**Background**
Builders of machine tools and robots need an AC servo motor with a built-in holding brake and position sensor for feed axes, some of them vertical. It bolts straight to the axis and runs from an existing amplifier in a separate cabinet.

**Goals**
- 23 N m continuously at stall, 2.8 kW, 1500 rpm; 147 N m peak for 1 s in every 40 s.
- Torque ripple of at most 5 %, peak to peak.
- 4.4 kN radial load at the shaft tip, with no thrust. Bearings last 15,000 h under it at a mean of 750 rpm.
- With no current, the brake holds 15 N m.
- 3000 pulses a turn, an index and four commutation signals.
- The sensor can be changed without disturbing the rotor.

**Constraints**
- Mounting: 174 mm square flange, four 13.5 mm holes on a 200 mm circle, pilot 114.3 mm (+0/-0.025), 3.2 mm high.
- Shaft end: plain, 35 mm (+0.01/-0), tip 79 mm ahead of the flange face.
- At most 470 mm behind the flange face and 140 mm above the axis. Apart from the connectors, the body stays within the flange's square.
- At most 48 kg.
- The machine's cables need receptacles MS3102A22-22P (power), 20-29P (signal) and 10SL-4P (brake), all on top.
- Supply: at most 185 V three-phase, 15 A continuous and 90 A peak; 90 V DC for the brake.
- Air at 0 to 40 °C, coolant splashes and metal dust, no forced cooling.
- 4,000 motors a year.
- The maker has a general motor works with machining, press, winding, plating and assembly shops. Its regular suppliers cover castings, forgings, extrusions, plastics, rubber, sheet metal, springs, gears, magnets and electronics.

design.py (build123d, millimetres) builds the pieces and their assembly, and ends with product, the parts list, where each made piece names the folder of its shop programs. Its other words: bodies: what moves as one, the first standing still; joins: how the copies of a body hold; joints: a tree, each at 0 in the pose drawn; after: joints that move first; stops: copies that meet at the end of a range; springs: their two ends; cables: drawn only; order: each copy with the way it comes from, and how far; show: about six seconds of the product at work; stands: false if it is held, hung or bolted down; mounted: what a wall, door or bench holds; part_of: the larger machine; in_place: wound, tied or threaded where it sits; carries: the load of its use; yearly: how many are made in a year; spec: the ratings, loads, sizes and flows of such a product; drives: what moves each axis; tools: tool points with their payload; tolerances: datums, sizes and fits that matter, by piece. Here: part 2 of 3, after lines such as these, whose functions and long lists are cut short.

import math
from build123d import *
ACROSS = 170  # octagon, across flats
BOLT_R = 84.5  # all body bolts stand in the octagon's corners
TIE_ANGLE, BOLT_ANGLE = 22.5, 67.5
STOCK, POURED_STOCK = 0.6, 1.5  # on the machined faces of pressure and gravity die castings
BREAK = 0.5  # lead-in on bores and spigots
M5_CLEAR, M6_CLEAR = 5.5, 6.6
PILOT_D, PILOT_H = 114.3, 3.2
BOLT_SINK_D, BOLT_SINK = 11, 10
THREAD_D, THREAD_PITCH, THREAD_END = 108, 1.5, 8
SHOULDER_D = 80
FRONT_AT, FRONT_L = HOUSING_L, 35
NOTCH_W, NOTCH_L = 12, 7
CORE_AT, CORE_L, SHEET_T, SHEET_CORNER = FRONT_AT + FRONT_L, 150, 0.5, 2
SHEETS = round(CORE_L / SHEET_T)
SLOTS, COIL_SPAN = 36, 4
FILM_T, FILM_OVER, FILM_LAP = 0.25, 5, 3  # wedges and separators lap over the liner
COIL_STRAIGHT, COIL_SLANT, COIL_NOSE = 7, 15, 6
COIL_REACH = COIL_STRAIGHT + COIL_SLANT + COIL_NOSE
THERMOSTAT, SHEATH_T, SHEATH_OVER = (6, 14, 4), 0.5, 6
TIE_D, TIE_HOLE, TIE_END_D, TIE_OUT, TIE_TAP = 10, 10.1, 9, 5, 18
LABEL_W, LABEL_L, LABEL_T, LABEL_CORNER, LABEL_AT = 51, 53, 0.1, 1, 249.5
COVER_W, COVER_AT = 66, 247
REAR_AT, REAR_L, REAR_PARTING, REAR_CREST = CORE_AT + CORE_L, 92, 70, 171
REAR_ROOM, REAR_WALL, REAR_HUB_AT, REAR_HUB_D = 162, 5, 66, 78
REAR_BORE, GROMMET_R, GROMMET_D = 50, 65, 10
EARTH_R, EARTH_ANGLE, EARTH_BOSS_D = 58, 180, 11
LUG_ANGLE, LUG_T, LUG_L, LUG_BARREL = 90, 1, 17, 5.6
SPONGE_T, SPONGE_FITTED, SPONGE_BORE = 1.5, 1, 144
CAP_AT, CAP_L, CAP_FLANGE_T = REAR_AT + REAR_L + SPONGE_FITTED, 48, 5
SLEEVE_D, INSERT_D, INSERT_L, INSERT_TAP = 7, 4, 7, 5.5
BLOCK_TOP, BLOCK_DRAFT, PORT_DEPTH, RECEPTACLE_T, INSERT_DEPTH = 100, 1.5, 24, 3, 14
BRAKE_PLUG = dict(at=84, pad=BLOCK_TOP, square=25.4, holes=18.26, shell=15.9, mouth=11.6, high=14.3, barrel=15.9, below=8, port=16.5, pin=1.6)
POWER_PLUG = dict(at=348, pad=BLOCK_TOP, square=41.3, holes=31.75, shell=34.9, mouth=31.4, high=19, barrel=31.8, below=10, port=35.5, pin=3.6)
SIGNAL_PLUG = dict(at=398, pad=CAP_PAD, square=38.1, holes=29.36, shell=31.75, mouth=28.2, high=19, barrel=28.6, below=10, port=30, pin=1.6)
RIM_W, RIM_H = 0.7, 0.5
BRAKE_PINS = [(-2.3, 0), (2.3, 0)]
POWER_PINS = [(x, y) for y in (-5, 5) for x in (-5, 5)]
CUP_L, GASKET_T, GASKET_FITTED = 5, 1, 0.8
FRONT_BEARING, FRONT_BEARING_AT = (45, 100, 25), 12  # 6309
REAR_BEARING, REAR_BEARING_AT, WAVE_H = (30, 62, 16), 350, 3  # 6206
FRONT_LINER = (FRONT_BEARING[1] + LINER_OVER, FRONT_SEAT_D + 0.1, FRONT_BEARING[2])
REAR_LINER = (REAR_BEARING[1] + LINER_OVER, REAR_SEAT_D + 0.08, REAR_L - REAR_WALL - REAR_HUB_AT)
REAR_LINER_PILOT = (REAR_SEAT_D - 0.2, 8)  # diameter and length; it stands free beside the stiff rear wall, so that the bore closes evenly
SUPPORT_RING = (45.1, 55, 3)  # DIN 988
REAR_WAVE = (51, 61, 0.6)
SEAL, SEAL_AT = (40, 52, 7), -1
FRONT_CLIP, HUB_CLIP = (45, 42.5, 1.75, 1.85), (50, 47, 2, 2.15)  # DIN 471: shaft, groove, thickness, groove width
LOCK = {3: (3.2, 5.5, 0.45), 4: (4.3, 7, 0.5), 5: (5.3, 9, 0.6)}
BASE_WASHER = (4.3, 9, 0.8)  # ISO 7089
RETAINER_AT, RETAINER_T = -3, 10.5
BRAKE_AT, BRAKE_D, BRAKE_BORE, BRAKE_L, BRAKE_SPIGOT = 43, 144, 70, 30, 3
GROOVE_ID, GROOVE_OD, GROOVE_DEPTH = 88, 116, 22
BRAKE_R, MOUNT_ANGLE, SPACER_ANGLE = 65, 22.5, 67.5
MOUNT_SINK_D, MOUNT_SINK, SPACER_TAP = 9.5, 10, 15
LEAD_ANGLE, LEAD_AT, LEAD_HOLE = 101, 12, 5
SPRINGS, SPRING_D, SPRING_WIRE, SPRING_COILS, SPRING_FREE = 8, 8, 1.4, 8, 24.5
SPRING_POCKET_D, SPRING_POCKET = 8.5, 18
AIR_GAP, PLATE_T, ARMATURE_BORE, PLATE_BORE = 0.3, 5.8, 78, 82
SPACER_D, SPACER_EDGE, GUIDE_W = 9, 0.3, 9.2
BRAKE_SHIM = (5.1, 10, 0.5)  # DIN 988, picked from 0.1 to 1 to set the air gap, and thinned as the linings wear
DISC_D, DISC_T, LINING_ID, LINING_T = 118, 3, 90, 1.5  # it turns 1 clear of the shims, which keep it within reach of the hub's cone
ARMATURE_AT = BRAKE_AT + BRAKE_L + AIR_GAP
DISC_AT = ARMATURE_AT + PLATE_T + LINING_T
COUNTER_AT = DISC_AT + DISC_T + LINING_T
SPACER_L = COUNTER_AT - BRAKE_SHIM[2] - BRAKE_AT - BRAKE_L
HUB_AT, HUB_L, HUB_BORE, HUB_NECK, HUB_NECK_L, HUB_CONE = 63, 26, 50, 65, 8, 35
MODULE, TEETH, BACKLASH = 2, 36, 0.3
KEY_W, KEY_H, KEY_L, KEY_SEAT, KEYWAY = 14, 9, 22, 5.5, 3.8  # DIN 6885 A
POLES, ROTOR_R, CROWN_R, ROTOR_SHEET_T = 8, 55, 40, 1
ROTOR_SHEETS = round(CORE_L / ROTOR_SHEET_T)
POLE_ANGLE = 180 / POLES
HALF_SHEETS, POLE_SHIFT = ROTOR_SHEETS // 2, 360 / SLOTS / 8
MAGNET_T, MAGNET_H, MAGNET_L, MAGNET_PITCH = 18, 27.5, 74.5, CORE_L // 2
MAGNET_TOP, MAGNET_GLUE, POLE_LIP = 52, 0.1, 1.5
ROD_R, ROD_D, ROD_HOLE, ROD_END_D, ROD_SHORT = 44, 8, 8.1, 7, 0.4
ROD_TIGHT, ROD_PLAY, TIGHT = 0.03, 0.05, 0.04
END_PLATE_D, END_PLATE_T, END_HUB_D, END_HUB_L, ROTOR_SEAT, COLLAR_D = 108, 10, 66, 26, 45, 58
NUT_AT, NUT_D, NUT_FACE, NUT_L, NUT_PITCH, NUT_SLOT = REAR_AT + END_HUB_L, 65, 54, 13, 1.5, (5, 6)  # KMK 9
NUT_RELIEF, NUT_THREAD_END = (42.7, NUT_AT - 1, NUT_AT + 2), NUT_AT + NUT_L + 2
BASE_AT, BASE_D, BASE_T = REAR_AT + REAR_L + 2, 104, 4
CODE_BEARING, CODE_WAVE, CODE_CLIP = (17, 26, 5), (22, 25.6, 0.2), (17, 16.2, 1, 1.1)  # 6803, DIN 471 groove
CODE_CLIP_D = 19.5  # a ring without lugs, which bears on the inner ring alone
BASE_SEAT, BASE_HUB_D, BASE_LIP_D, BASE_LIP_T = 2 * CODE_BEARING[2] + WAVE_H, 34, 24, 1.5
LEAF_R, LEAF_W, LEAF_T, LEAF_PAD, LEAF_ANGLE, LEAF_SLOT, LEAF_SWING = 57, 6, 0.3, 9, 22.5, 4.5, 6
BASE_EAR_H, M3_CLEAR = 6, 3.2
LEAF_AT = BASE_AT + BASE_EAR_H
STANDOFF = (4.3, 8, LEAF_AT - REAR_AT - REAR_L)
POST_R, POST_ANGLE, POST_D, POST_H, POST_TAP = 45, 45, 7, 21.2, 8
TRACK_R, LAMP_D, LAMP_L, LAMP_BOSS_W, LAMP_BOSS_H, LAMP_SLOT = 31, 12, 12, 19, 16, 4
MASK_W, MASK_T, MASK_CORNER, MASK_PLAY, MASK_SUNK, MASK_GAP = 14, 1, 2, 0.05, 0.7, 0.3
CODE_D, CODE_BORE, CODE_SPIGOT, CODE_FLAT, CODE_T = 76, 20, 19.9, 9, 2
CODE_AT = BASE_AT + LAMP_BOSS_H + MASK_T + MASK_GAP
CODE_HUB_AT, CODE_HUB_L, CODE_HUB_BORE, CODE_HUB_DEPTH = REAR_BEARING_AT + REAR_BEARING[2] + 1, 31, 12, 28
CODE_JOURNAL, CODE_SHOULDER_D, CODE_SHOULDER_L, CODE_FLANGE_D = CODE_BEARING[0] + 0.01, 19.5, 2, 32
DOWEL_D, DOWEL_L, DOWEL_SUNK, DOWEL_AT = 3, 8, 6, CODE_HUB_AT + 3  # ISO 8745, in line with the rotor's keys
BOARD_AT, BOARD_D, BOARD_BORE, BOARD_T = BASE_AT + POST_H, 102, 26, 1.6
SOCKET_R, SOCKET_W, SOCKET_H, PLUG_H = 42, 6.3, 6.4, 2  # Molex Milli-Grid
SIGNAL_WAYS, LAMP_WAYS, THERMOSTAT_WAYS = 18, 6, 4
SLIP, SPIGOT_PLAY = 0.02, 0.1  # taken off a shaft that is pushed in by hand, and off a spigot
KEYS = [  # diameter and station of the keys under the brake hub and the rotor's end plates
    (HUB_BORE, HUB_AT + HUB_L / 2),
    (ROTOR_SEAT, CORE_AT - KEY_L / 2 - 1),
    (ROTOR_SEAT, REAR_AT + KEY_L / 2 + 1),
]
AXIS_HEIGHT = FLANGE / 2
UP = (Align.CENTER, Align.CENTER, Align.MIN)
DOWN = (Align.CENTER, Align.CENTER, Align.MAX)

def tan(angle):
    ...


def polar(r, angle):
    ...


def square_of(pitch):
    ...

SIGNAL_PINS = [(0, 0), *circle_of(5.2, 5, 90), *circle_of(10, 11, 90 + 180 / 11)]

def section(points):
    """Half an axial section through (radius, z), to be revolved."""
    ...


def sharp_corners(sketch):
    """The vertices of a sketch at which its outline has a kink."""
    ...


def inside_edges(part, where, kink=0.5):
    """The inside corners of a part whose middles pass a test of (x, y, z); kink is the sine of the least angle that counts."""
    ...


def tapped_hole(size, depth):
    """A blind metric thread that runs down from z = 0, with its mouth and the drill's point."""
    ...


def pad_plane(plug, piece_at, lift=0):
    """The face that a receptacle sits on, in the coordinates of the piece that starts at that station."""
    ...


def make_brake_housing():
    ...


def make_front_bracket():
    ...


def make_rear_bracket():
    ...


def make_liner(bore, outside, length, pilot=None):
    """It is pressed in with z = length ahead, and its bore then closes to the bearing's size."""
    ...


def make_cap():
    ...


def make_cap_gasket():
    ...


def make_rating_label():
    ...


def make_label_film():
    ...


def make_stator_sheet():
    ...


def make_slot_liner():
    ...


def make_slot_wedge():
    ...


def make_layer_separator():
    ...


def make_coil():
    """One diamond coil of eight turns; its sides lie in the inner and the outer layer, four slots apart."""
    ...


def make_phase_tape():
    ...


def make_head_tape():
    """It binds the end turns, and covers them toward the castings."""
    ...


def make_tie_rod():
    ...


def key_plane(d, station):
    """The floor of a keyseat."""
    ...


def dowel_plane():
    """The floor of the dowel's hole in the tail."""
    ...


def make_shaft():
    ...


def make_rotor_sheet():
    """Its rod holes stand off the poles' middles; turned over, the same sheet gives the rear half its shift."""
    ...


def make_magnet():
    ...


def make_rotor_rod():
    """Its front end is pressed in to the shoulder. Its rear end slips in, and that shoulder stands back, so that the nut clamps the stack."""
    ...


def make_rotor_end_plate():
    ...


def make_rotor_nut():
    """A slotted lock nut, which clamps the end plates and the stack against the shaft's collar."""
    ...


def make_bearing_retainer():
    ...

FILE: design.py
def make_magnet_body():
    rim, bore, spigot = BRAKE_D / 2, BRAKE_BORE / 2, (SHOULDER_D - SPIGOT_PLAY) / 2
    with BuildPart() as part:
        revolve(section([
            (bore, -BRAKE_SPIGOT), (spigot - BREAK, -BRAKE_SPIGOT), (spigot, BREAK - BRAKE_SPIGOT), (spigot, 0), (rim - BREAK, 0), (rim, BREAK),
            (rim, BRAKE_L - BREAK), (rim - BREAK, BRAKE_L), (GROOVE_OD / 2, BRAKE_L), (GROOVE_OD / 2, BRAKE_L - GROOVE_DEPTH),
            (GROOVE_ID / 2, BRAKE_L - GROOVE_DEPTH), (GROOVE_ID / 2, BRAKE_L), (bore + BREAK, BRAKE_L), (bore, BRAKE_L - BREAK),
        ]), Axis.Z)
        with Locations((0, 0, BRAKE_L)):
            with PolarLocations(BRAKE_R, SPRINGS):
                Cylinder(SPRING_POCKET_D / 2, SPRING_POCKET, align=DOWN, mode=Mode.SUBTRACT)
            with PolarLocations(BRAKE_R, 4, MOUNT_ANGLE):
                CounterBoreHole(M5_CLEAR / 2, MOUNT_SINK_D / 2, MOUNT_SINK)
            with PolarLocations(BRAKE_R, 4, SPACER_ANGLE):
                add(tapped_hole(5, SPACER_TAP), mode=Mode.SUBTRACT)
        # Way for the coil's leads, from the groove to the rim
        with Locations(Plane(origin=(*polar(rim, LEAD_ANGLE), LEAD_AT), z_dir=(*polar(1, LEAD_ANGLE), 0))):
            Cylinder(LEAD_HOLE / 2, rim - GROOVE_OD / 2 + 1, align=DOWN, mode=Mode.SUBTRACT)
    return part.part


def ring(bore, outside, width):
    with BuildPart() as part:
        with BuildSketch():
            Circle(outside / 2)
            Circle(bore / 2, mode=Mode.SUBTRACT)
        extrude(amount=width)
    return part.part


def make_brake_coil():
    return ring(GROOVE_ID + 0.4, GROOVE_OD - 0.4, GROOVE_DEPTH - 1)


def make_brake_spring():
    return ring(SPRING_D - 2 * SPRING_WIRE, SPRING_D, SPRING_POCKET + AIR_GAP)


def make_armature():
    with BuildPart() as part:
        with BuildSketch() as sketch:
            Circle(BRAKE_D / 2)
            Circle(ARMATURE_BORE / 2, mode=Mode.SUBTRACT)
            with PolarLocations(BRAKE_R + 10, 4, SPACER_ANGLE):
                SlotCenterToCenter(20, GUIDE_W, mode=Mode.SUBTRACT)
            fillet(sharp_corners(sketch), 1)
        extrude(amount=PLATE_T)
    return part.part


def make_counter_plate():
    with BuildPart() as part:
        add(ring(PLATE_BORE, BRAKE_D, PLATE_T))
        with PolarLocations(BRAKE_R, 4, SPACER_ANGLE):
            Hole(M5_CLEAR / 2)
    return part.part


def make_brake_spacer():
    with BuildPart() as part:
        Cylinder(SPACER_D / 2, SPACER_L, align=UP)
        chamfer(part.edges().filter_by(GeomType.CIRCLE), SPACER_EDGE)
        Hole(M5_CLEAR / 2)
    return part.part


def spline(root, tip, thinner):
    """Involute teeth between two radii, 20 degrees, so much thinner than half the pitch."""
    pitch_r = MODULE * TEETH / 2
    base_r = pitch_r * math.cos(math.radians(20))
    involute = lambda r: math.tan(a := math.acos(min(base_r / r, 1))) - a
    half = lambda r: math.degrees((math.pi * MODULE / 2 - thinner) / (2 * pitch_r) + involute(pitch_r) - involute(r))
    with BuildSketch() as sketch:
        with BuildLine():
            for k in range(TEETH):
                a = 360 * k / TEETH
                for side in (-1, 1):
                    ThreePointArc(*[polar(r, a + side * half(r)) for r in (root, pitch_r, tip)])
                Line(polar(tip, a - half(tip)), polar(tip, a + half(tip)))
                Line(polar(root, a + half(root)), polar(root, a + 360 / TEETH - half(root)))
        make_face()
    return sketch.sketch


def make_brake_disc():
    pitch_r = MODULE * TEETH / 2
    with BuildPart() as part:
        Cylinder(DISC_D / 2, DISC_T, align=UP)
        extrude(spline(pitch_r - 0.75 * MODULE, pitch_r + 1.15 * MODULE, 0), amount=DISC_T, dir=(0, 0, 1), mode=Mode.SUBTRACT)
    return part.part


def make_brake_lining():
    return ring(LINING_ID, DISC_D, LINING_T)


def make_brake_hub():
    """Its teeth rise from the neck in a cone, which leads them into the disc."""
    pitch_r, bore, neck = MODULE * TEETH / 2, HUB_BORE / 2, HUB_NECK / 2
    tip = pitch_r + MODULE
    with BuildPart() as part:
        extrude(spline(pitch_r - 1.25 * MODULE, tip, BACKLASH), amount=HUB_L, dir=(0, 0, 1))
        revolve(section([
            (bore, BREAK), (bore + BREAK, 0), (neck - BREAK, 0), (neck, BREAK), (neck, HUB_NECK_L), (tip + 1, HUB_NECK_L + (tip + 1 - neck) / tan(HUB_CONE)),
            (tip + 1, HUB_L), (bore + 1, HUB_L), (bore, HUB_L - 1),
        ]), Axis.Z, mode=Mode.INTERSECT)
        Box(bore + KEYWAY, KEY_W, HUB_L, align=(Align.MIN, Align.CENTER, Align.MIN), mode=Mode.SUBTRACT)
    return part.part


def make_key():
    with BuildPart() as part:
        with BuildSketch():
            SlotOverall(KEY_L, KEY_W)
        extrude(amount=KEY_H)
    return part.part


def make_circlip(shaft, groove, thickness, _):
    """Drawn a little closer than the groove's floor, which it grips."""
    lug = min(3, shaft / 9)
    with BuildPart() as part:
        with BuildSketch():
            with Locations((0, -lug / 4)):
                Circle(groove / 2 + shaft / 11)
            with Locations(*[(side * 1.3 * lug, groove / 2 + 0.8 * lug) for side in (-1, 1)]):
                Circle(lug)
                Circle(0.42 * lug, mode=Mode.SUBTRACT)
            Circle(groove / 2 - TIGHT, mode=Mode.SUBTRACT)
            Rectangle(0.8 * lug, shaft, align=(Align.CENTER, Align.MIN), mode=Mode.SUBTRACT)
        extrude(amount=thickness)
    return part.part


def make_spiral_ring(shaft, groove, thickness, _):
    """Its two turns of flat wire are drawn as one open ring, a little closer than the groove's floor"""
    with BuildPart() as part:
        add(ring(groove - 2 * TIGHT, CODE_CLIP_D, thickness))
        Box(thickness, shaft, thickness, align=(Align.CENTER, Align.MIN, Align.MIN), mode=Mode.SUBTRACT)
    return part.part


def ball_track(bore, outside, width, play):
    with BuildPart() as part:
        with Locations((0, 0, width / 2)):
            Torus((bore + outside) / 4, (outside - bore) * 0.15 + play)
    return part.part


def make_inner_ring(bore, outside, width):
    r, edge, c = bore / 2, bore / 2 + (outside - bore) * 0.16, width / 16
    with BuildPart() as part:
        revolve(section([(r, c), (r + c, 0), (edge, 0), (edge, width), (r + c, width), (r, width - c)]), Axis.Z)
        add(ball_track(bore, outside, width, 0.03), mode=Mode.SUBTRACT)
    return part.part


def make_outer_ring(bore, outside, width):
    """The outer ring, with the balls and their seals as one body."""
    r, land, seal = outside / 2, outside / 2 - (outside - bore) * 0.14, bore / 2 + (outside - bore) * 0.16 + 0.1
    c, sunk = width / 16, width / 20
    with BuildPart() as part:
        revolve(section([
            (seal, sunk), (land, sunk), (land, 0), (r - c, 0), (r, c), (r, width - c), (r - c, width), (land, width), (land, width - sunk), (seal, width - sunk),
        ]), Axis.Z)
        add(ball_track(bore, outside, width, 0))
    return part.part


def make_oil_seal():
    lip, rim, width = SEAL[0] / 2, SEAL[1] / 2, SEAL[2]
    with BuildPart() as part:
        revolve(section([
            (lip - 0.2, 1.5), (lip + 1, 0.5), (lip + 2.4, 0.5), (lip + 2.4, width - 1.8), (rim - 1.5, width - 1.8), (rim - 1.5, 0), (rim, 0),
            (rim, width - 0.5), (rim - 0.5, width), (lip + 0.8, width), (lip + 0.8, 3),
        ]), Axis.Z)
    return part.part


def make_wave_spring(bore, outside, t):
    """Three waves, drawn a third of their thickness higher than their gap."""
    inner, outer, steps = bore / 2, outside / 2, 24
    height = lambda k: (WAVE_H + t / 3 - t) * (1 + math.cos(6 * math.pi * k / steps)) / 2
    strip = section([(inner, 0), (outer, 0), (outer, t), (inner, t)])
    with BuildPart() as part:
        for first in (0, steps // 2):
            loft([strip.moved(Location((0, 0, height(k)), 360 * k / steps)) for k in range(first, first + steps // 2 + 1)], ruled=True)
    return part.part


def encoder_base_casting():
    seat_r, hub_r, hub_top = CODE_BEARING[1] / 2, BASE_HUB_D / 2, BASE_SEAT + BASE_LIP_T
    with BuildPart() as part:
        revolve(section([
            (seat_r - STOCK, -STOCK), (BASE_D / 2, -STOCK), (BASE_D / 2 - 0.2, BASE_T, 1), (hub_r + 0.4, BASE_T, 1), (hub_r, hub_top, 0.5),
            (BASE_LIP_D / 2 - STOCK - 0.2, hub_top), (BASE_LIP_D / 2 - STOCK, BASE_SEAT - STOCK), (seat_r - STOCK - 0.5, BASE_SEAT - STOCK),
        ]), Axis.Z)
        with BuildSketch(Plane.XY.offset(BASE_T - 1)):
            with PolarLocations(POST_R, 4, POST_ANGLE):
                Circle(POST_D / 2 + (POST_H - BASE_T) * tan(2))
        extrude(amount=POST_H + STOCK - BASE_T + 1, taper=2)
        # Lamp holder, open toward the rim for the leads
        top = LAMP_BOSS_H + MASK_SUNK + STOCK
        with BuildSketch(Plane.XY.offset(BASE_T - 1)):
            with Locations((0, -TRACK_R)):
                RectangleRounded(LAMP_BOSS_W + 1, LAMP_BOSS_W + 1, 5)
        extrude(amount=top - BASE_T + 1, taper=2)
        fillet(inside_edges(part.part, lambda x, y, z: z > 0 and math.hypot(x, y) > hub_r), 1)
        with BuildSketch(Plane.XY.offset(top)):
            with Locations((0, -TRACK_R)):
                Circle(LAMP_D / 2 + 0.8)
                Rectangle(LAMP_SLOT + 1.2, LAMP_BOSS_W - 5, align=(Align.CENTER, Align.MAX))
        extrude(amount=LAMP_BOSS_H - LAMP_L - top, taper=3, mode=Mode.SUBTRACT)
        # Ears for the leaf spring
        with BuildSketch(Plane.XY.offset(-STOCK)):
            with PolarLocations(LEAF_R - 4, 2, LEAF_ANGLE + 90):
                SlotCenterToCenter(8, LEAF_PAD)
        extrude(amount=BASE_EAR_H + 2 * STOCK, taper=3)
    return part.part


def make_encoder_base():
    seat_r, lip_r = (CODE_BEARING[1] + SLIP) / 2, BASE_LIP_D / 2
    with BuildPart() as part:
        add(encoder_base_casting())
        split(bisect_by=Plane.XY, keep=Keep.TOP)
        split(bisect_by=Plane.XY.offset(POST_H), keep=Keep.BOTTOM)
        revolve(section([
            (0, 0), (seat_r + 0.3, 0), (seat_r, 0.3), (seat_r, BASE_SEAT), (lip_r, BASE_SEAT), (lip_r, POST_H), (0, POST_H),
        ]), Axis.Z, mode=Mode.SUBTRACT)
        # A pocket locates the mask
        with Locations((0, -TRACK_R, LAMP_BOSS_H + MASK_SUNK)):
            Cylinder(LAMP_BOSS_W, 2, align=UP, mode=Mode.SUBTRACT)
        with BuildSketch(Plane.XY.offset(LAMP_BOSS_H)):
            with Locations((0, -TRACK_R)):
                RectangleRounded(MASK_W + MASK_PLAY, MASK_W + MASK_PLAY, MASK_CORNER)
        extrude(amount=MASK_T, mode=Mode.SUBTRACT)
        with Locations((0, 0, POST_H)), PolarLocations(POST_R, 4, POST_ANGLE):
            add(tapped_hole(3, POST_TAP), mode=Mode.SUBTRACT)
        with Locations((0, 0, BASE_EAR_H)), PolarLocations(LEAF_R, 2, LEAF_ANGLE + 90):
            Cylinder(1.5 * LEAF_PAD, 2, align=UP, mode=Mode.SUBTRACT)
            add(tapped_hole(3, BASE_EAR_H + 1), mode=Mode.SUBTRACT)
    return part.part


def make_leaf_spring():
    """A tether without preload, stiff against turning and soft along the shaft. Its slots trim the commutation, and little heat crosses it."""
    with BuildPart() as part:
        with BuildSketch():
            Circle(LEAF_R + LEAF_W / 2)
            Circle(LEAF_R - LEAF_W / 2, mode=Mode.SUBTRACT)
            with PolarLocations(LEAF_R, 2, LEAF_ANGLE + 90):
                Circle(LEAF_PAD / 2)
                Circle(M3_CLEAR / 2, mode=Mode.SUBTRACT)
            for angle in (LEAF_ANGLE, LEAF_ANGLE + 180):
                with BuildLine(mode=Mode.PRIVATE) as path:
                    CenterArc((0, 0), LEAF_R, angle - LEAF_SWING / 2, LEAF_SWING)
                SlotArc(path.edges()[0], LEAF_PAD)
                SlotArc(path.edges()[0], LEAF_SLOT, mode=Mode.SUBTRACT)
        extrude(amount=LEAF_T)
    return part.part


CODE_SEAT, CODE_SHOULDER = CODE_AT - CODE_HUB_AT, BASE_AT + BASE_SEAT - CODE_HUB_AT
CODE_GROOVE = (BASE_AT - CODE_HUB_AT - CODE_CLIP[3], BASE_AT - CODE_HUB_AT)
DOWEL_SLOT_L = DOWEL_AT - CODE_HUB_AT + 0.5


def make_disc_hub():
    bore, journal, shoulder, flange, spigot = (d / 2 for d in (CODE_HUB_BORE, CODE_JOURNAL, CODE_SHOULDER_D, CODE_FLANGE_D, CODE_SPIGOT))
    with BuildPart() as part:
        revolve(section([
            (bore, BREAK), (bore + BREAK, 0), (journal - BREAK, 0), (journal, BREAK),
            (journal, CODE_GROOVE[0]), (CODE_CLIP[1] / 2, CODE_GROOVE[0]), (CODE_CLIP[1] / 2, CODE_GROOVE[1]), (journal, CODE_GROOVE[1]),
            (journal, CODE_SHOULDER), (shoulder, CODE_SHOULDER), (shoulder, CODE_SHOULDER + CODE_SHOULDER_L), (flange, CODE_SHOULDER + CODE_SHOULDER_L),
            (flange, CODE_SEAT), (spigot, CODE_SEAT), (spigot, CODE_HUB_L - BREAK), (spigot - BREAK, CODE_HUB_L),
            (M5_CLEAR / 2, CODE_HUB_L), (M5_CLEAR / 2, CODE_HUB_DEPTH), (bore, CODE_HUB_DEPTH),
        ]), Axis.Z)
        # A slot for the shaft's dowel and a flat for the disc clock the commutation tracks to the magnets
        with BuildSketch(Plane(origin=(0, 0, 0), x_dir=(0, 0, 1), z_dir=(0, 1, 0))):
            SlotCenterToCenter(2 * DOWEL_SLOT_L, DOWEL_D + SLIP)
        extrude(amount=flange, mode=Mode.SUBTRACT)
        with Locations((0, CODE_FLAT - (CODE_BORE - CODE_SPIGOT) / 2, CODE_SEAT)):
            Box(CODE_BORE, CODE_BORE, CODE_HUB_L, align=(Align.CENTER, Align.MIN, Align.MIN), mode=Mode.SUBTRACT)
    return part.part


def make_dowel():
    """The ridges beside its three grooves grip a drilled hole; they are drawn as a round"""
    with BuildPart() as part:
        Cylinder(DOWEL_D / 2, DOWEL_L, align=UP)
        Cylinder((DOWEL_D + 2 * TIGHT) / 2, DOWEL_L / 2, align=UP)
        chamfer([part.edges().filter_by(GeomType.CIRCLE).sort_by(Axis.Z)[end] for end in (0, -1)], 0.3)
    return part.part


def make_code_disc():
    with BuildPart() as part:
        add(ring(CODE_BORE, CODE_D, CODE_T))
        with Locations((0, CODE_FLAT)):
            Box(CODE_BORE, CODE_BORE / 2, CODE_T, align=(Align.CENTER, Align.MIN, Align.MIN))
    return part.part


def make_mask():
    with BuildPart() as part:
        Box(MASK_W, MASK_W, MASK_T, align=UP)
        chamfer(part.edges().filter_by(Axis.Z), MASK_CORNER)
    return part.part


def make_lamp():
    with BuildPart() as part:
        Cylinder(LAMP_D / 2, LAMP_L - 3, align=UP)
        with Locations((0, 0, LAMP_L - 3)):
            Cone(LAMP_D / 2 - 0.5, 2.5, 2, align=UP)
    return part.part


def make_encoder_board():
    with BuildPart() as part:
        add(ring(BOARD_BORE, BOARD_D, BOARD_T))
        with PolarLocations(POST_R, 4, POST_ANGLE):
            Hole(M3_CLEAR / 2)
    return part.part


def socket_size(ways):
    """Two rows at a pitch of 2."""
    return ways + 2.65, SOCKET_W


def make_socket(ways):
    """A shrouded header with a polarising slot."""
    length, width = socket_size(ways)
    with BuildPart() as part:
        Box(width, length, SOCKET_H, align=UP)
        with Locations((0, 0, 1.5)):
            Box(width - 1, length - 1, SOCKET_H, align=UP, mode=Mode.SUBTRACT)
        with Locations((width / 2, 0, 1.5)):
            Box(2, 1.4, SOCKET_H, align=UP, mode=Mode.SUBTRACT)
    return part.part


def make_plug(ways):
    """The crimp housing for that header, with its key."""
    length, width = socket_size(ways)
    with BuildPart() as part:
        Box(width - 1 + TIGHT, length - 1 + TIGHT, SOCKET_H - 1.5, align=UP)
        with Locations((width / 2 - 0.5, 0, 0)):
            Box(1, 1.2, SOCKET_H - 1.5, align=UP)
        with Locations((0, 0, SOCKET_H - 1.5)):
            Box(width, length, PLUG_H, align=UP)
    return part.part


def make_receptacle(plug, pins):
    """Shell and insert; the flange's underside is at z = 0."""
    top = RECEPTACLE_T + plug["high"]
    with BuildPart() as part:
        with BuildSketch():
            RectangleRounded(plug["square"], plug["square"], 3)
            with Locations(*square_of(plug["holes"])):
                Circle(1.6, mode=Mode.SUBTRACT)
        extrude(amount=RECEPTACLE_T)
        with BuildSketch(Plane.XY.offset(RECEPTACLE_T)):
            RectangleRounded(plug["square"], plug["square"], 3)
            RectangleRounded(plug["square"] - 2 * RIM_W, plug["square"] - 2 * RIM_W, 3 - RIM_W, mode=Mode.SUBTRACT)
        extrude(amount=RIM_H)
        Cylinder(plug["shell"] / 2, top, align=UP)
        chamfer(part.edges().group_by(Axis.Z)[-1], 0.6)
        Cylinder(plug["barrel"] / 2, plug["below"], align=DOWN)
        with Locations((0, 0, top)):
            Cylinder(plug["mouth"] / 2, INSERT_DEPTH, align=DOWN, mode=Mode.SUBTRACT)
        with Locations((0, -plug["mouth"] / 2, top - 1)):
            Box(1.6, 2, INSERT_DEPTH, align=DOWN)  # polarising key
        with Locations(*pins):
            Hole((plug["pin"] - TIGHT) / 2)
    return part.part


def make_contact(plug):
    """A pin with its solder cup."""
    r, tip, cup = plug["pin"] / 2, RECEPTACLE_T + plug["high"] - 2, -plug["below"]
    with BuildPart() as part:
        revolve(section([(0, cup - CUP_L), (r + 0.4, cup - CUP_L), (r + 0.4, cup), (r, cup), (r, tip, 0.8 * r), (0, tip)]), Axis.Z)
    return part.part


def make_receptacle_gasket(plug):
    with BuildPart() as part:
        with BuildSketch():
            RectangleRounded(plug["square"], plug["square"], 3)
            Circle(plug["barrel"] / 2 + 0.2, mode=Mode.SUBTRACT)
            with Locations(*square_of(plug["holes"])):
                Circle(1.7, mode=Mode.SUBTRACT)
        extrude(amount=GASKET_T)
    return part.part


def make_varistor():
    """A 7 mm disc; its legs stand along Z against the brake contacts."""
    with BuildPart() as part:
        with Locations((0, -1.4, -4)):
            Cylinder(3.5, 3, rotation=(90, 0, 0))
        with Locations(*[(x, 0, -3) for x, _ in BRAKE_PINS]):
            Cylinder(0.3, 7, align=UP)
    return part.part


def make_thermostat():
    with BuildPart() as part:
        Box(*THERMOSTAT, align=UP)
        fillet(part.edges().filter_by(Axis.Y), 1)
    return part.part


def make_thermostat_sleeve():
    """It is shut at one end, and runs on over the leads at the other."""
    width, length, height = THERMOSTAT
    with BuildPart() as part:
        with Locations((0, length / 2 + SHEATH_T, 0)):
            Box(width + 2 * SHEATH_T, length + SHEATH_T + SHEATH_OVER, height + 2 * SHEATH_T, align=(Align.CENTER, Align.MAX, Align.MIN))
        fillet(part.edges().filter_by(Axis.Y), 1 + SHEATH_T)
        with Locations((0, 0, SHEATH_T), (0, -SHEATH_OVER, SHEATH_T)):
            add(make_thermostat(), mode=Mode.SUBTRACT)
    return part.part


def make_grommet():
    """Split along one side: it goes round the thermostat's leads once their plug has passed the hole."""
    with BuildPart() as part:
        r, bore, under = GROMMET_D / 2, 1.7, -REAR_WALL
        revolve(section([
            (bore, under - 2), (r - 0.5, under - 2), (r + 0.7, under), (r + 0.1, under), (r + 0.1, 0), (r + 1.5, 0), (r + 1.5, 1.5), (bore, 1.5),
        ]), Axis.Z)
        Box(GROMMET_D, 0.1, 4 * REAR_WALL, align=(Align.MIN, Align.CENTER, Align.CENTER), mode=Mode.SUBTRACT)
    return part.part


def make_earth_lug():
    with BuildPart() as part:
        with BuildSketch():
            Circle(5)
            Rectangle(LUG_L - 5, 5, align=(Align.MIN, Align.CENTER))
            Circle(2.65, mode=Mode.SUBTRACT)
        extrude(amount=LUG_T)
        with Locations((LUG_L - 3.5, 0, LUG_BARREL / 2 + 0.1)):
            Cylinder(LUG_BARREL / 2, 7, rotation=(0, 90, 0))
    return part.part


def make_washer(bore, outside, thickness):
    return ring(bore, outside, thickness)


def make_insert():
    """Closed at its inner end, so that no water creeps down the thread."""
    with BuildPart() as part:
        Cylinder((INSERT_D + TIGHT) / 2, INSERT_L, align=DOWN)
        Cylinder(1.5, INSERT_TAP, align=DOWN, mode=Mode.SUBTRACT)
    return part.part


def make_cap_sleeve():
    """It carries the screw's force down to the rear bracket, and so sets the gasket's squeeze."""
    return ring(M5_CLEAR, SLEEVE_D + TIGHT, SPONGE_FITTED + CAP_FLANGE_T)


def make_cap_screw(size, length):
    """ISO 4762."""
    head, key = {4: (7, 3), 5: (8.5, 4), 6: (10, 5)}[size]
    with BuildPart() as part:
        revolve(section([(0, -length), (size / 2 - 0.6, -length), (size / 2, 0.6 - length), (size / 2, 0), (head / 2, 0), (head / 2, size - 0.5), (head / 2 - 0.5, size), (0, size)]), Axis.Z)
        with BuildSketch(Plane.XY.offset(size)):
            RegularPolygon(key / 2, 6, major_radius=False)
        extrude(amount=-0.55 * size, mode=Mode.SUBTRACT)
    return part.part


def make_pan_screw(length):
    """ISO 7045 M3."""
    with BuildPart() as part:
        revolve(section([(0, -length), (1.15, -length), (1.5, 0.35 - length), (1.5, 0), (2.8, 0), (2.8, 2.4, 1.4), (0, 2.4)]), Axis.Z)
        with Locations((0, 0, 2.4)):
            Box(3, 0.7, 1.4, align=DOWN, mode=Mode.SUBTRACT)
            Box(0.7, 3, 1.4, align=DOWN, mode=Mode.SUBTRACT)
    return part.part


# The motor lies along Y with its shaft toward -Y and its connectors up.
MOTOR = Location(Plane(origin=(0, 0, AXIS_HEIGHT), x_dir=(-1, 0, 0), z_dir=(0, 1, 0)))
FLIP = Location((0, 0, 0), (180, 0, 0))


def at(station, r=0, angle=0):
    """A place on the shaft's axis, or on a radius and turned with it."""
    return MOTOR * Location((0, 0, station), angle) * Location((r, 0, 0))


def round_about(station, r, count, start=0):
    return [at(station, r, start + 360 * k / count) for k in range(count)]


def in_stack(k):
    """The place of a rotor sheet on the rods."""
    if k < HALF_SHEETS:
        return at(CORE_AT + k * ROTOR_SHEET_T, 0, POLE_ANGLE - POLE_SHIFT)
    return at(CORE_AT + (k + 1) * ROTOR_SHEET_T, 0, POLE_ANGLE + POLE_SHIFT) * FLIP


def on_pad(plug, lift=GASKET_FITTED, x=0, y=0):
    return MOTOR * Location(pad_plane(plug, 0, lift)) * Location((x, y, 0))


def on_top(station, lift=0):
    return MOTOR * Location(Plane(origin=(0, ACROSS / 2 + lift, station), x_dir=(1, 0, 0), z_dir=(0, 1, 0)))


def pad_screws(plug, lift=GASKET_FITTED + RECEPTACLE_T):
    return [on_pad(plug, lift, x, y) for x, y in square_of(plug["holes"])]


SQUEEZE, SPONGE_SQUEEZE = (GASKET_FITTED - GASKET_T) / 2, (SPONGE_FITTED - SPONGE_T) / 2
BACK_AT, NOSE_AT = REAR_AT + REAR_L, REAR_AT + COIL_REACH
NOSE_R, THERMOSTAT_R = 70.3, 71.2
POWER_LEAD_D, JUMPER_D = 4.2, 3.2
# Each phase is twelve coils in series: its lead's colour and pin, its first coil, and the radius of its jumpers
PHASES = (("red", 2, 12, 59.5), ("white", 3, 6, 62.7), ("black", 1, 9, 65.9))
PHASE_STEPS = (1, 4, 4) * 4
SOCKET_AT = BOARD_AT + BOARD_T
EARTH_LUG = at(REAR_AT + REAR_HUB_AT, EARTH_R, EARTH_ANGLE) * FLIP * Location((0, 0, 0), EARTH_ANGLE - LUG_ANGLE)
MAGNET_SEAT, COUNTER_SEAT, LEAF_TOP = BRAKE_AT + BRAKE_L - MOUNT_SINK, COUNTER_AT + PLATE_T, LEAF_AT + LEAF_T
CODE_BEARINGS_AT = (BASE_AT, BASE_AT + BASE_SEAT - CODE_BEARING[2])

VARISTOR = on_pad(BRAKE_PLUG, GASKET_FITTED - BRAKE_PLUG["below"] - CUP_L, 0, -BRAKE_PLUG["pin"] / 2 - 0.7)

if __name__ == "__main__":
    stator_sheet, rotor_sheet, coil, magnet = make_stator_sheet(), make_rotor_sheet(), make_coil(), make_magnet()
    liner, wedge, separator = make_slot_liner(), make_slot_wedge(), make_layer_separator()
    tie_rod, rotor_rod, end_plate = make_tie_rod(), make_rotor_rod(), make_rotor_end_plate()
    spring, spacer, lining = make_brake_spring(), make_brake_spacer(), make_brake_lining()
    phase_tape, head_tape, insert, washer, standoff = make_phase_tape(), make_head_tape(), make_insert(), make_washer(*BASE_WASHER), ring(*STANDOFF)
    code_inner, code_outer = make_inner_ring(*CODE_BEARING), make_outer_ring(*CODE_BEARING)
    key, sleeve, shim, lock = make_key(), make_cap_sleeve(), make_washer(*BRAKE_SHIM), {size: make_washer(*LOCK[size]) for size in LOCK}
    brake_pin, power_pin, signal_pin = make_contact(BRAKE_PLUG), make_contact(POWER_PLUG), make_contact(SIGNAL_PLUG)
    m6x100, m6x80, m6x35, m5x30, m5x16, m4x20 = (make_cap_screw(*s) for s in ((6, 100), (6, 80), (6, 35), (5, 30), (5, 16), (4, 20)))
    m3x10, m3x8, m3x6 = make_pan_screw(10), make_pan_screw(8), make_pan_screw(6)
    assembly = Compound(children=[
        at(0) * make_brake_housing(),  # Brake housing-1
        at(FRONT_AT) * make_front_bracket(),  # Front bracket-1
        at(REAR_AT) * make_rear_bracket(),  # Rear bracket-1
        at(FRONT_BEARING_AT) * make_liner(*FRONT_LINER),  # Front bearing liner-1
        at(REAR_AT + REAR_HUB_AT) * make_liner(*REAR_LINER, REAR_LINER_PILOT),  # Rear bearing liner-1
        at(CAP_AT) * make_cap(),  # Cap-1
        at(BACK_AT + SPONGE_SQUEEZE) * make_cap_gasket(),  # Cap gasket-1
        *[place * sleeve for place in round_about(BACK_AT, BOLT_R, 4, BOLT_ANGLE)],  # Cap sleeve
        *[at(CORE_AT + k * SHEET_T) * stator_sheet for k in range(SHEETS)],  # Stator sheet
        *[place * tie_rod for place in round_about(CORE_AT - TIE_OUT, BOLT_R, 4, TIE_ANGLE)],  # Tie rod
        *[place * liner for place in round_about(CORE_AT - FILM_OVER, 0, SLOTS)],  # Slot liner
        *[place * coil for place in round_about(CORE_AT, 0, SLOTS)],  # Coil
        *[place * separator for place in round_about(CORE_AT - FILM_OVER, 0, SLOTS)],  # Layer separator
        *[place * wedge for place in round_about(CORE_AT - FILM_OVER, 0, SLOTS)],  # Slot wedge
        *[place * phase_tape for place in (at(CORE_AT - FILM_OVER) * FLIP, at(REAR_AT + FILM_OVER))],  # Phase tape
        *[place * head_tape for place in (at(CORE_AT - COIL_STRAIGHT) * FLIP, at(REAR_AT + COIL_STRAIGHT))],  # End turn tape
        at(NOSE_AT, THERMOSTAT_R) * make_thermostat_sleeve(),  # Thermostat sleeve-1
        at(NOSE_AT + SHEATH_T, THERMOSTAT_R) * make_thermostat(),  # Thermostat-1
        on_top(LABEL_AT) * make_rating_label(),  # Rating label-1
        on_top(COVER_AT, LABEL_T) * make_label_film(),  # Label film-1
        *[place * FLIP * m6x100 for place in round_about(BOLT_SINK, BOLT_R, 4, BOLT_ANGLE)],  # Housing bolt
        *[place * FLIP * m6x35 for place in round_about(FRONT_AT + NOTCH_L, BOLT_R, 4, TIE_ANGLE)],  # Front core bolt
        *[place * m6x80 for place in round_about(REAR_AT + REAR_PARTING, BOLT_R, 4, TIE_ANGLE)],  # Rear core bolt
        *[place * m5x16 for place in round_about(CAP_AT + CAP_FLANGE_T, BOLT_R, 4, BOLT_ANGLE)],  # Cap screw
        at(0) * make_shaft(),  # Shaft-1
        at(CORE_AT, 0, 90) * FLIP * end_plate,  # Rotor end plate-1
        at(REAR_AT, 0, 90) * end_plate,  # Rotor end plate-2
        at(NUT_AT) * make_rotor_nut(),  # Rotor nut-1
        *[in_stack(k) * rotor_sheet for k in range(ROTOR_SHEETS)],  # Rotor sheet
        *[place * rotor_rod for place in round_about(CORE_AT - END_PLATE_T, ROD_R, POLES, POLE_ANGLE)],  # Rotor rod
        *[place * magnet for z, shift in ((0, -POLE_SHIFT), (MAGNET_PITCH, POLE_SHIFT)) for place in round_about(CORE_AT + z + (MAGNET_PITCH - MAGNET_L) / 2, MAGNET_TOP - MAGNET_H / 2, POLES, shift)],  # Magnet
        at(FRONT_BEARING_AT) * make_inner_ring(*FRONT_BEARING),  # Front bearing inner ring-1
        at(FRONT_BEARING_AT) * make_outer_ring(*FRONT_BEARING),  # Front bearing outer ring-1
        at(REAR_BEARING_AT) * make_inner_ring(*REAR_BEARING),  # Rear bearing inner ring-1
        at(REAR_BEARING_AT) * make_outer_ring(*REAR_BEARING),  # Rear bearing outer ring-1
        at(REAR_BEARING_AT + REAR_BEARING[2] - REAR_WAVE[2] / 3) * make_wave_spring(*REAR_WAVE),  # Wave spring-1
        at(FRONT_BEARING_AT + FRONT_BEARING[2]) * make_washer(*SUPPORT_RING),  # Support ring-1
        at(FRONT_BEARING_AT - FRONT_CLIP[2]) * make_circlip(*FRONT_CLIP),  # Bearing circlip-1
        at(RETAINER_AT) * make_bearing_retainer(),  # Bearing retainer-1
        at(SEAL_AT) * make_oil_seal(),  # Oil seal-1
        at(BRAKE_AT) * make_magnet_body(),  # Magnet body-1
        at(BRAKE_AT + BRAKE_L - GROOVE_DEPTH) * make_brake_coil(),  # Brake coil-1
        *[place * lock[5] for place in round_about(MAGNET_SEAT, BRAKE_R, 4, MOUNT_ANGLE) + round_about(COUNTER_SEAT, BRAKE_R, 4, SPACER_ANGLE) + [at(CODE_HUB_AT + CODE_HUB_L), EARTH_LUG * Location((0, 0, LUG_T))]],  # Lock washer M5
        *[place * m5x30 for place in round_about(MAGNET_SEAT + LOCK[5][2], BRAKE_R, 4, MOUNT_ANGLE)],  # Magnet screw
        *[place * spring for place in round_about(BRAKE_AT + BRAKE_L - SPRING_POCKET, BRAKE_R, SPRINGS)],  # Brake spring
        at(ARMATURE_AT) * make_armature(),  # Armature-1
        at(DISC_AT) * make_brake_disc(),  # Brake disc-1
        *[at(z) * lining for z in (DISC_AT - LINING_T, DISC_AT + DISC_T)],  # Brake lining
        *[place * spacer for place in round_about(BRAKE_AT + BRAKE_L, BRAKE_R, 4, SPACER_ANGLE)],  # Brake spacer
        *[place * shim for place in round_about(COUNTER_AT - BRAKE_SHIM[2], BRAKE_R, 4, SPACER_ANGLE)],  # Brake shim
        at(COUNTER_AT) * make_counter_plate(),  # Counter plate-1
        *[place * m5x30 for place in round_about(COUNTER_SEAT + LOCK[5][2], BRAKE_R, 4, SPACER_ANGLE)],  # Counter plate screw
        at(HUB_AT, 0, 90) * make_brake_hub(),  # Brake hub-1
        *[MOTOR * Location(key_plane(*seat)) * key for seat in KEYS],  # Key
        at(HUB_AT - HUB_CLIP[2]) * make_circlip(*HUB_CLIP),  # Hub circlip-1
        at(BASE_AT) * make_encoder_base(),  # Encoder base-1
        *[at(z) * code_inner for z in CODE_BEARINGS_AT],  # Encoder bearing inner ring
        *[at(z) * code_outer for z in CODE_BEARINGS_AT],  # Encoder bearing outer ring
        at(BASE_AT + CODE_BEARING[2] - CODE_WAVE[2] / 6) * make_wave_spring(*CODE_WAVE),  # Encoder wave spring-1
        at(BASE_AT - CODE_CLIP[2]) * make_spiral_ring(*CODE_CLIP),  # Encoder circlip-1
        at(LEAF_AT) * make_leaf_spring(),  # Leaf spring-1
        *[place * m3x6 for place in round_about(LEAF_TOP + LOCK[3][2], LEAF_R, 2, LEAF_ANGLE + 90)],  # Leaf spring screw
        *[place * standoff for place in round_about(BACK_AT, LEAF_R, 2, LEAF_ANGLE)],  # Standoff
        *[place * washer for place in round_about(LEAF_TOP, LEAF_R, 2, LEAF_ANGLE)],  # Base washer
        *[place * lock[4] for place in round_about(LEAF_TOP + BASE_WASHER[2], LEAF_R, 2, LEAF_ANGLE)],  # Lock washer M4
        *[place * m4x20 for place in round_about(LEAF_TOP + BASE_WASHER[2] + LOCK[4][2], LEAF_R, 2, LEAF_ANGLE)],  # Base screw
        at(BASE_AT + LAMP_BOSS_H - LAMP_L, TRACK_R, 270) * make_lamp(),  # Lamp-1
        at(BASE_AT + LAMP_BOSS_H, TRACK_R, 270) * make_mask(),  # Mask-1
        MOTOR * Location(dowel_plane()) * make_dowel(),  # Dowel-1
        at(CODE_HUB_AT) * make_disc_hub(),  # Disc hub-1
        at(CODE_AT) * make_code_disc(),  # Code disc-1
        at(CODE_HUB_AT + CODE_HUB_L + LOCK[5][2]) * m5x16,  # Disc screw-1
        at(BOARD_AT) * make_encoder_board(),  # Encoder board-1
        *[place * lock[3] for place in round_about(SOCKET_AT, POST_R, 4, POST_ANGLE) + round_about(LEAF_TOP, LEAF_R, 2, LEAF_ANGLE + 90)],  # Lock washer M3
        *[place * m3x8 for place in round_about(SOCKET_AT + LOCK[3][2], POST_R, 4, POST_ANGLE)],  # Board screw
        at(SOCKET_AT, SOCKET_R, 180) * make_socket(SIGNAL_WAYS),  # Signal socket-1
        at(SOCKET_AT + 1.5, SOCKET_R, 180) * make_plug(SIGNAL_WAYS),  # Signal plug-1
        at(SOCKET_AT, SOCKET_R, 270) * make_socket(LAMP_WAYS),  # Lamp socket-1
        at(SOCKET_AT + 1.5, SOCKET_R, 270) * make_plug(LAMP_WAYS),  # Lamp plug-1
        at(SOCKET_AT, SOCKET_R) * make_socket(THERMOSTAT_WAYS),  # Thermostat socket-1
        at(SOCKET_AT + 1.5, SOCKET_R) * make_plug(THERMOSTAT_WAYS),  # Thermostat plug-1
        at(BACK_AT, GROMMET_R) * make_grommet(),  # Grommet-1
        EARTH_LUG * make_earth_lug(),  # Earth lug-1
        EARTH_LUG * Location((0, 0, LUG_T + LOCK[5][2])) * make_cap_screw(5, 12),  # Earth screw-1
        on_pad(BRAKE_PLUG) * make_receptacle(BRAKE_PLUG, BRAKE_PINS),  # Brake receptacle-1
        on_pad(POWER_PLUG) * make_receptacle(POWER_PLUG, POWER_PINS),  # Power receptacle-1
        on_pad(SIGNAL_PLUG) * make_receptacle(SIGNAL_PLUG, SIGNAL_PINS),  # Signal receptacle-1
        *[on_pad(BRAKE_PLUG, x=x, y=y) * brake_pin for x, y in BRAKE_PINS],  # Brake contact
        *[on_pad(POWER_PLUG, x=x, y=y) * power_pin for x, y in POWER_PINS],  # Power contact
        *[on_pad(SIGNAL_PLUG, x=x, y=y) * signal_pin for x, y in SIGNAL_PINS],  # Signal contact
        on_pad(BRAKE_PLUG, SQUEEZE) * make_receptacle_gasket(BRAKE_PLUG),  # Brake receptacle gasket-1
        on_pad(POWER_PLUG, SQUEEZE) * make_receptacle_gasket(POWER_PLUG),  # Power receptacle gasket-1
        on_pad(SIGNAL_PLUG, SQUEEZE) * make_receptacle_gasket(SIGNAL_PLUG),  # Signal receptacle gasket-1
        *[place * m3x10 for place in pad_screws(BRAKE_PLUG) + pad_screws(POWER_PLUG)],  # Receptacle screw
        *[place * m3x8 for place in pad_screws(SIGNAL_PLUG)],  # Signal receptacle screw
        *[place * insert for place in pad_screws(SIGNAL_PLUG, 0)],  # Cap insert
        VARISTOR * make_varistor(),  # Surge absorber-1
    ])


def copies(name, count):
    return [f"{name}-{k + 1}" for k in range(count)]


def point(x, y, station):
    return [-x, station, AXIS_HEIGHT + y]


def lead(d, colour, *way):
    """A lead through (x, y, station, direction), in the pieces' axes."""
    return {"d": d, "finish": f"{colour} plastic", "through": [["frame", point(x, y, z), [-u, w, v]] for x, y, z, (u, v, w) in way]}


def jumper(colour, r, coil, steps):
    """The winding's own wire, sleeved, from the nose of one coil over to that of a later one."""
    start, end = coil * 360 / SLOTS, (coil + steps) * 360 / SLOTS
    way = ((start, 0, 0.4), ((start + end) / 2, steps, 0), (end, 0, -0.4))
    return lead(JUMPER_D, colour, *[(*polar(r, angle), NOSE_AT + lift, (*polar(1, angle + 90), slope)) for angle, lift, slope in way])


def cup(plug, pin):
    return pin[0], plug["pad"] + GASKET_FITTED - plug["below"] - CUP_L, plug["at"] - pin[1]


def phase_lead(colour, pin, angle):
    """It swings inward as far as its room allows, and then out to the receptacle."""
    (x, y, z), bend = cup(POWER_PLUG, pin), 13.2
    along, inward = polar(bend, 90 - math.degrees(math.asin(min(1, (z - NOSE_AT - bend) / (2 * bend)))))
    low, low_at = Vector(polar(NOSE_R - 2 * (bend - inward), angle)), NOSE_AT + 2 * along
    way = (Vector(x, y - 12) - low).normalized()
    up = low + way * (z - low_at)
    return lead(
        POWER_LEAD_D, colour, (*polar(NOSE_R, angle), NOSE_AT, AFT), (*polar(NOSE_R - bend + inward, angle), NOSE_AT + along, (*polar(-along, angle), inward)),
        (low.X, low.Y, low_at, AFT), (up.X, up.Y, z, tuple(way)), (x, y, z, RISE),
    )


def earth_lead(pin):
    (x0, y0, z0), (x, y, _) = cup(POWER_PLUG, pin), Vector(polar(EARTH_R, EARTH_ANGLE)) + Vector(polar(LUG_L, LUG_ANGLE))
    z = REAR_AT + REAR_HUB_AT - LUG_BARREL / 2
    return lead(
        POWER_LEAD_D, "green", (x0, y0, z0, FALL), (x0, y0 - 20, z0, FALL), (x0 - 15, y0 - 35, z0 - 1, (-1, 0, -0.1)),
        (x + 20, y0 - 35, z + 3, (-1, 0, -0.1)), (x, y0 - 55, z, FALL), (x, y, z, FALL),
    )


def brake_lead(pin):
    """It leaves the magnet body by the rim, and lies in a loop between the housing's ribs."""
    x, gap_r, out_at = pin[0], BRAKE_D / 2 + 4.5, BRAKE_AT + LEAD_AT
    side = math.copysign(0.6, x)
    first, last, out = LEAD_ANGLE + side, 82 - side, (*polar(1, LEAD_ANGLE), 0)
    return lead(
        1.4, "yellow", (*polar(GROOVE_OD / 2 - 0.2, first), out_at, out), (*polar(BRAKE_D / 2, first), out_at, out), (*polar(gap_r, first), out_at - 4.5, FORE),
        (*polar(gap_r, first), BRAKE_AT - 10, FORE), (*polar(gap_r, (first + last) / 2), BRAKE_AT - 23 - side, (1, 0, 0)), (*polar(gap_r, last), BRAKE_AT - 10, AFT),
        (x, gap_r, BRAKE_PLUG["at"] - 8, AFT), (x, gap_r + 8, BRAKE_PLUG["at"], RISE), (*cup(BRAKE_PLUG, pin), RISE),
    )


def thermostat_lead(side):
    x, y, z = THERMOSTAT_R + 0.85 * side, -THERMOSTAT[1] / 2, NOSE_AT + SHEATH_T + THERMOSTAT[2] / 2
    return lead(
        1.6, "white", (x, y, z, FALL), (x, y - SHEATH_OVER, z, FALL), (x - 1, y - SHEATH_OVER - 8, z + 8, AFT), (GROMMET_R, -0.85 * side, BACK_AT - 10, AFT),
        (GROMMET_R, -0.85 * side, PLUG_TOP, AFT), ((GROMMET_R + SOCKET_R) / 2, -side, PLUG_TOP + 10, (-1, 0, 0)), (SOCKET_R, -side, PLUG_TOP, FORE),
    )


def lamp_lead(colour, x):
    z, rim = LEAF_AT + 3, BOARD_D / 2
    return lead(
        1.2, colour, (x, -TRACK_R - LAMP_D / 2, z, FALL), (x, 3 - rim, z, FALL), (x, -rim - 5, z + 8, AFT),
        (x, -rim - 5, PLUG_TOP, AFT), (x, -SOCKET_R - 7, PLUG_TOP + 7, RISE), (x, -SOCKET_R, PLUG_TOP, FORE),
    )


def signal_lead(k, pin):
    """One wire of the loom, which lies over the board in two layers."""
    row, layer, (x, y, z) = k // 2 - 4, k % 2, cup(SIGNAL_PLUG, pin)
    side, over = 1.4 * row, PLUG_TOP + 9 - 2 * layer
    return lead(
        1.1, ("red", "black", "blue", "white", "yellow", "green")[k % 6], (2 * layer - 1 - SOCKET_R, -2 * row, PLUG_TOP, AFT), (8 - SOCKET_R, -2 * row, over, (1, 0, 0)),
        (10, 20 - side, over, (1, 0.3, 0)), (30 + side, 40, over, RISE), (x + 9, 56, (over + z) / 2, (-1, 0.3, (z - over) / 15)), (x, y - 4, z, RISE), (x, y, z, RISE),
    )


def put(names, way=None, travel=None):
    step = {"put": [names] if isinstance(names, str) else names}
    return {**step, "from": way, "travel": travel} if way else step


def made(name, material, finish, **more):
    return {name: {"folder": name.lower().replace(" ", "_"), "material": material, "finish": finish, **more}}


def bought(name, what, material=None, finish=None, grams=None, **more):
    given = {"bought": what, "material": material, "finish": finish, "grams": grams, **more}
    return {name: {key: value for key, value in given.items() if value is not None}}


def bands(*faces):
    """The limits of round faces: each has its diameter, its place along the piece's axis, and what it may lie under and over."""
    return {"features": [{"at": [0, d / 2, z], "size": [under, over]} for d, z, under, over in faces]}


def thread(male, d, pitch, start, end):
    return [{"male": male, "d": d, "pitch": pitch, "from": [0, 0, start], "to": [0, 0, end]}]


FRONT, REAR, TOP = [0, -1, 0], [0, 1, 0], [0, 0, 1]
FORE, AFT, RISE, FALL = (0, 0, -1), (0, 0, 1), (0, 1, 0), (0, -1, 0)
PAINT, BLACK, OLIVE = "#34363a paint", "blackened steel", "#2f322d paint"
PLUG_TOP = SOCKET_AT + SOCKET_H + PLUG_H
STATOR_SHEETS, ROTOR_STACK = copies("Stator sheet", SHEETS), copies("Rotor sheet", ROTOR_SHEETS)
MAGNETS = copies("Magnet", POLES * CORE_L // MAGNET_PITCH)
RECEPTACLES = {
    "Brake": "receptacle MS3102A10SL-4P, 2 pins, 13 A",
    "Power": "receptacle MS3102A22-22P, 4 pins, 46 A",
    "Signal": "receptacle MS3102A20-29P, 17 pins, 13 A",
}
BEARINGS = {
    "Front": "deep-groove ball bearing 6309-2RS C3, 45 x 100 x 25",
    "Rear": "deep-groove ball bearing 6206-2RS C3, 30 x 62 x 16",
    "Encoder": "deep-groove ball bearing 6803-ZZ C3, 17 x 26 x 5",
}

product = {
    "name": "AC servo motor, 23 N m, 1500 rpm, with holding brake",
    "yearly": 4000,
    "part_of": "feed axis of a machine tool or robot",
    "stands": False,
    "mounted": ["Brake housing-1"],
    "pieces": {
        **made("Brake housing", "aluminium A356", PAINT, threads=thread(False, THREAD_D, THREAD_PITCH, -PILOT_H, THREAD_END)),
        **made("Front bracket", "aluminium A380", PAINT),
        **made("Rear bracket", "aluminium A380", PAINT),
        **made("Front bearing liner", "steel C45", "steel"),
        **made("Rear bearing liner", "steel C45", "steel"),
        **made("Cap", "PBT-GF30 V0", "#d8353f plastic"),
        **made("Cap gasket", "foam", "black rubber"),  # closed-cell nitrile sponge, squeezed by a third
        **made("Rating label", "PET", "#f2c200 plastic"),
        **made("Label film", "PET", "clear"),
        **made("Stator sheet", "electrical steel M400-50A", PAINT),  # the core is painted as a whole, not sheet by sheet
        **made("Tie rod", "steel C45", "steel"),
        **made("Slot liner", "PPSU", "white plastic", flexible=True),
        **made("Layer separator", "PPSU", "white plastic", flexible=True),
        **made("Slot wedge", "PPSU", "white plastic", flexible=True),
        **made("Shaft", "steel C45", "steel", threads=thread(True, ROTOR_SEAT, NUT_PITCH, NUT_RELIEF[2], NUT_THREAD_END)),
        **made("Rotor sheet", "steel DC01", "steel"),
        **made("Rotor rod", "stainless steel 304", "stainless steel"),
        **made("Rotor end plate", "stainless steel 304", "stainless steel"),
        **made("Bearing retainer", "mild steel S235", BLACK, threads=thread(True, THREAD_D, THREAD_PITCH, 0, RETAINER_T)),
        **made("Magnet body", "mild steel S235", "zinc steel"),
        **made("Armature", "mild steel S235", "steel"),
        **made("Counter plate", "mild steel S235", "steel"),
        **made("Brake spacer", "steel C45", "steel"),
        **made("Brake spring", "spring steel", "steel"),
        **made("Brake disc", "steel C45", "steel"),
        **made("Brake hub", "steel C45", "steel"),
        **made("Encoder base", "aluminium A380", "aluminium"),
        **made("Disc hub", "stainless steel 303", "stainless steel"),
        **made("Leaf spring", "stainless spring steel 301", "stainless steel", flexible=True),
        **made("Encoder board", "FR4", "green plastic"),
        **bought("Coil", "enamelled copper wire, class F, 3 x 1.12 mm, 8 turns", "copper", "copper", 100),
        **bought("Thermostat", "bimetal thermostat, opens at 150 C", "steel", "white plastic", 2),
        **bought("Thermostat sleeve", "two-layer aramid cap for a winding thermostat, class F, reinforced insulation, 4 kV", "fabric", "white plastic", 0.5),
        **bought("Phase tape", "aramid insulating tape, class F, 17 x 0.25", "fabric", "#e8dcb0 plastic", 2),
        **bought("End turn tape", "woven glass insulating tape, class F, 21 x 0.3", "fabric", "white plastic", 4),
        **bought("Magnet", "strontium ferrite block FB6H, Br 400 mT, HcJ 360 kA/m, 74.5 x 27.5 x 18", "ferrite", "dark grey plastic", 180),
        **bought("Rotor nut", "self-locking slotted nut KMK 9, M45 x 1.5", "steel C45", BLACK, 160, threads=thread(False, ROTOR_SEAT, NUT_PITCH, 0, NUT_L)),
        **bought("Front bearing inner ring", BEARINGS["Front"], "bearing steel 100Cr6", "steel", 250),
        **bought("Front bearing outer ring", BEARINGS["Front"], "bearing steel 100Cr6", "steel", 590),
        **bought("Rear bearing inner ring", BEARINGS["Rear"], "bearing steel 100Cr6", "steel", 65),
        **bought("Rear bearing outer ring", BEARINGS["Rear"], "bearing steel 100Cr6", "steel", 135),
        **bought("Wave spring", "wave spring washer 51 x 61 x 0.6 for a 6206 bearing, 5 high, 100 N at 3", "spring steel", BLACK, 4, flexible=True),
        **bought("Encoder bearing inner ring", BEARINGS["Encoder"], "bearing steel 100Cr6", "steel", 3),
        **bought("Encoder bearing outer ring", BEARINGS["Encoder"], "bearing steel 100Cr6", "steel", 5),
        **bought("Encoder wave spring", "wave spring washer 22 x 25.6 x 0.2 for a 26 bore, 4.5 high, 20 N at 3", "spring steel", "steel", 0.3, flexible=True),
        **bought("Encoder circlip", "spiral retaining ring without lugs for a DIN 471 groove, 17 x 1", "spring steel", BLACK, 0.8, flexible=True),
        **bought("Support ring", "support ring DIN 988 S 45 x 55 x 3", "spring steel", "steel", 18),
        **bought("Bearing circlip", "circlip DIN 471 45 x 1.75", "spring steel", BLACK, 7.5, flexible=True),
        **bought("Hub circlip", "circlip DIN 471 50 x 2", "spring steel", BLACK, 10, flexible=True),
        **bought("Key", "parallel key DIN 6885 A 14 x 9 x 22", "steel C45", "steel", 19),
        **bought("Oil seal", "rotary shaft oil seal NBR 40 x 52 x 7", "rubber NBR", "black rubber", 12),
        **bought("Brake coil", "potted solenoid coil 90 V DC 0.45 A, 2200 turns of 0.28 mm", "copper", "#8a4a1c plastic", 440),
        **bought("Brake shim", "shim ring DIN 988 5 x 10 x 0.5", "spring steel", "steel", 0.2),
        **bought("Dowel", "half-length grooved pin ISO 8745, 3 x 8", "steel", "steel", 0.4),
        **bought("Standoff", "spacer sleeve for M4, 4.3 x 8 x 8", "stainless steel 303", "stainless steel", 2.3),
        **bought("Brake lining", "asbestos-free friction lining 118 x 90 x 1.5", "phenolic laminate", "#5a4630 plastic", 13),
        **bought("Surge absorber", "varistor 7 mm 150 V AC", "ceramic", "blue plastic", 1),
        **bought("Lamp", "infrared LED with collimating lens, 12 mm, 50 mA, for 125 C", "glass", "clear", 3),
        **bought("Mask", "chrome-on-glass reticle 14 x 14 x 1", "glass", "clear", 0.5),
        **bought("Code disc", "chrome-on-glass code disc 76 x 20 x 2 with a flat in its bore, 3000 lines, index and its complement, 4 commutation tracks and a clear one", "glass", "clear", 21),
        **bought("Signal socket", "header Molex Milli-Grid 87831, 18-way, 105 C", "PA6", "black plastic", 1),
        **bought("Signal plug", "crimp housing Molex Milli-Grid 51110, 18-way, 105 C", "PA6", "black plastic", 1),
        **bought("Lamp socket", "header Molex Milli-Grid 87831, 6-way, 105 C", "PA6", "black plastic", 0.2),
        **bought("Lamp plug", "crimp housing Molex Milli-Grid 51110, 6-way, 105 C", "PA6", "black plastic", 0.2),
        **bought("Thermostat socket", "header Molex Milli-Grid 87831, 4-way, 105 C", "PA6", "black plastic", 0.2),
        **bought("Thermostat plug", "crimp housing Molex Milli-Grid 51110, 4-way, 105 C", "PA6", "black plastic", 0.2),
        **bought("Grommet", "split rubber grommet for a 10 mm hole", "silicone", "black rubber", 0.8),
        **bought("Earth lug", "ring terminal M5, 6 mm2", "copper", "tin", 2.3),
        **bought("Brake receptacle", RECEPTACLES["Brake"], "aluminium", OLIVE, 12),
        **bought("Power receptacle", RECEPTACLES["Power"], "aluminium", OLIVE, 45),
        **bought("Signal receptacle", RECEPTACLES["Signal"], "aluminium", OLIVE, 38),
        **bought("Brake contact", RECEPTACLES["Brake"], "brass", "silver", 0.6),
        **bought("Power contact", RECEPTACLES["Power"], "brass", "silver", 3),
        **bought("Signal contact", RECEPTACLES["Signal"], "brass", "silver", 0.7),
        **bought("Brake receptacle gasket", "flange gasket MS52000, shell 10SL", "rubber NBR", "black rubber", 0.5),
        **bought("Power receptacle gasket", "flange gasket MS52000, shell 22", "rubber NBR", "black rubber", 1),
        **bought("Signal receptacle gasket", "flange gasket MS52000, shell 20", "rubber NBR", "black rubber", 1),
        **bought("Housing bolt", "ISO4762 M6x100", finish=BLACK),
        **bought("Front core bolt", "ISO4762 M6x35", finish=BLACK),
        **bought("Rear core bolt", "ISO4762 M6x80", finish=BLACK),
        **bought("Cap screw", "ISO4762 M5x16", finish=BLACK),
        **bought("Magnet screw", "ISO4762 M5x30"),
        **bought("Counter plate screw", "ISO4762 M5x30"),
        **bought("Disc screw", "ISO4762 M5x16"),
        **bought("Base screw", "ISO4762 M4x20"),
        **bought("Leaf spring screw", "ISO7045 M3x6"),
        **bought("Base washer", "ISO7089 M4"),
        **bought("Earth screw", "ISO4762 M5x12"),
        **bought("Board screw", "ISO7045 M3x8"),
        **bought("Receptacle screw", "ISO7045 M3x10", finish=BLACK),
        **bought("Signal receptacle screw", "ISO7045 M3x8", finish=BLACK),
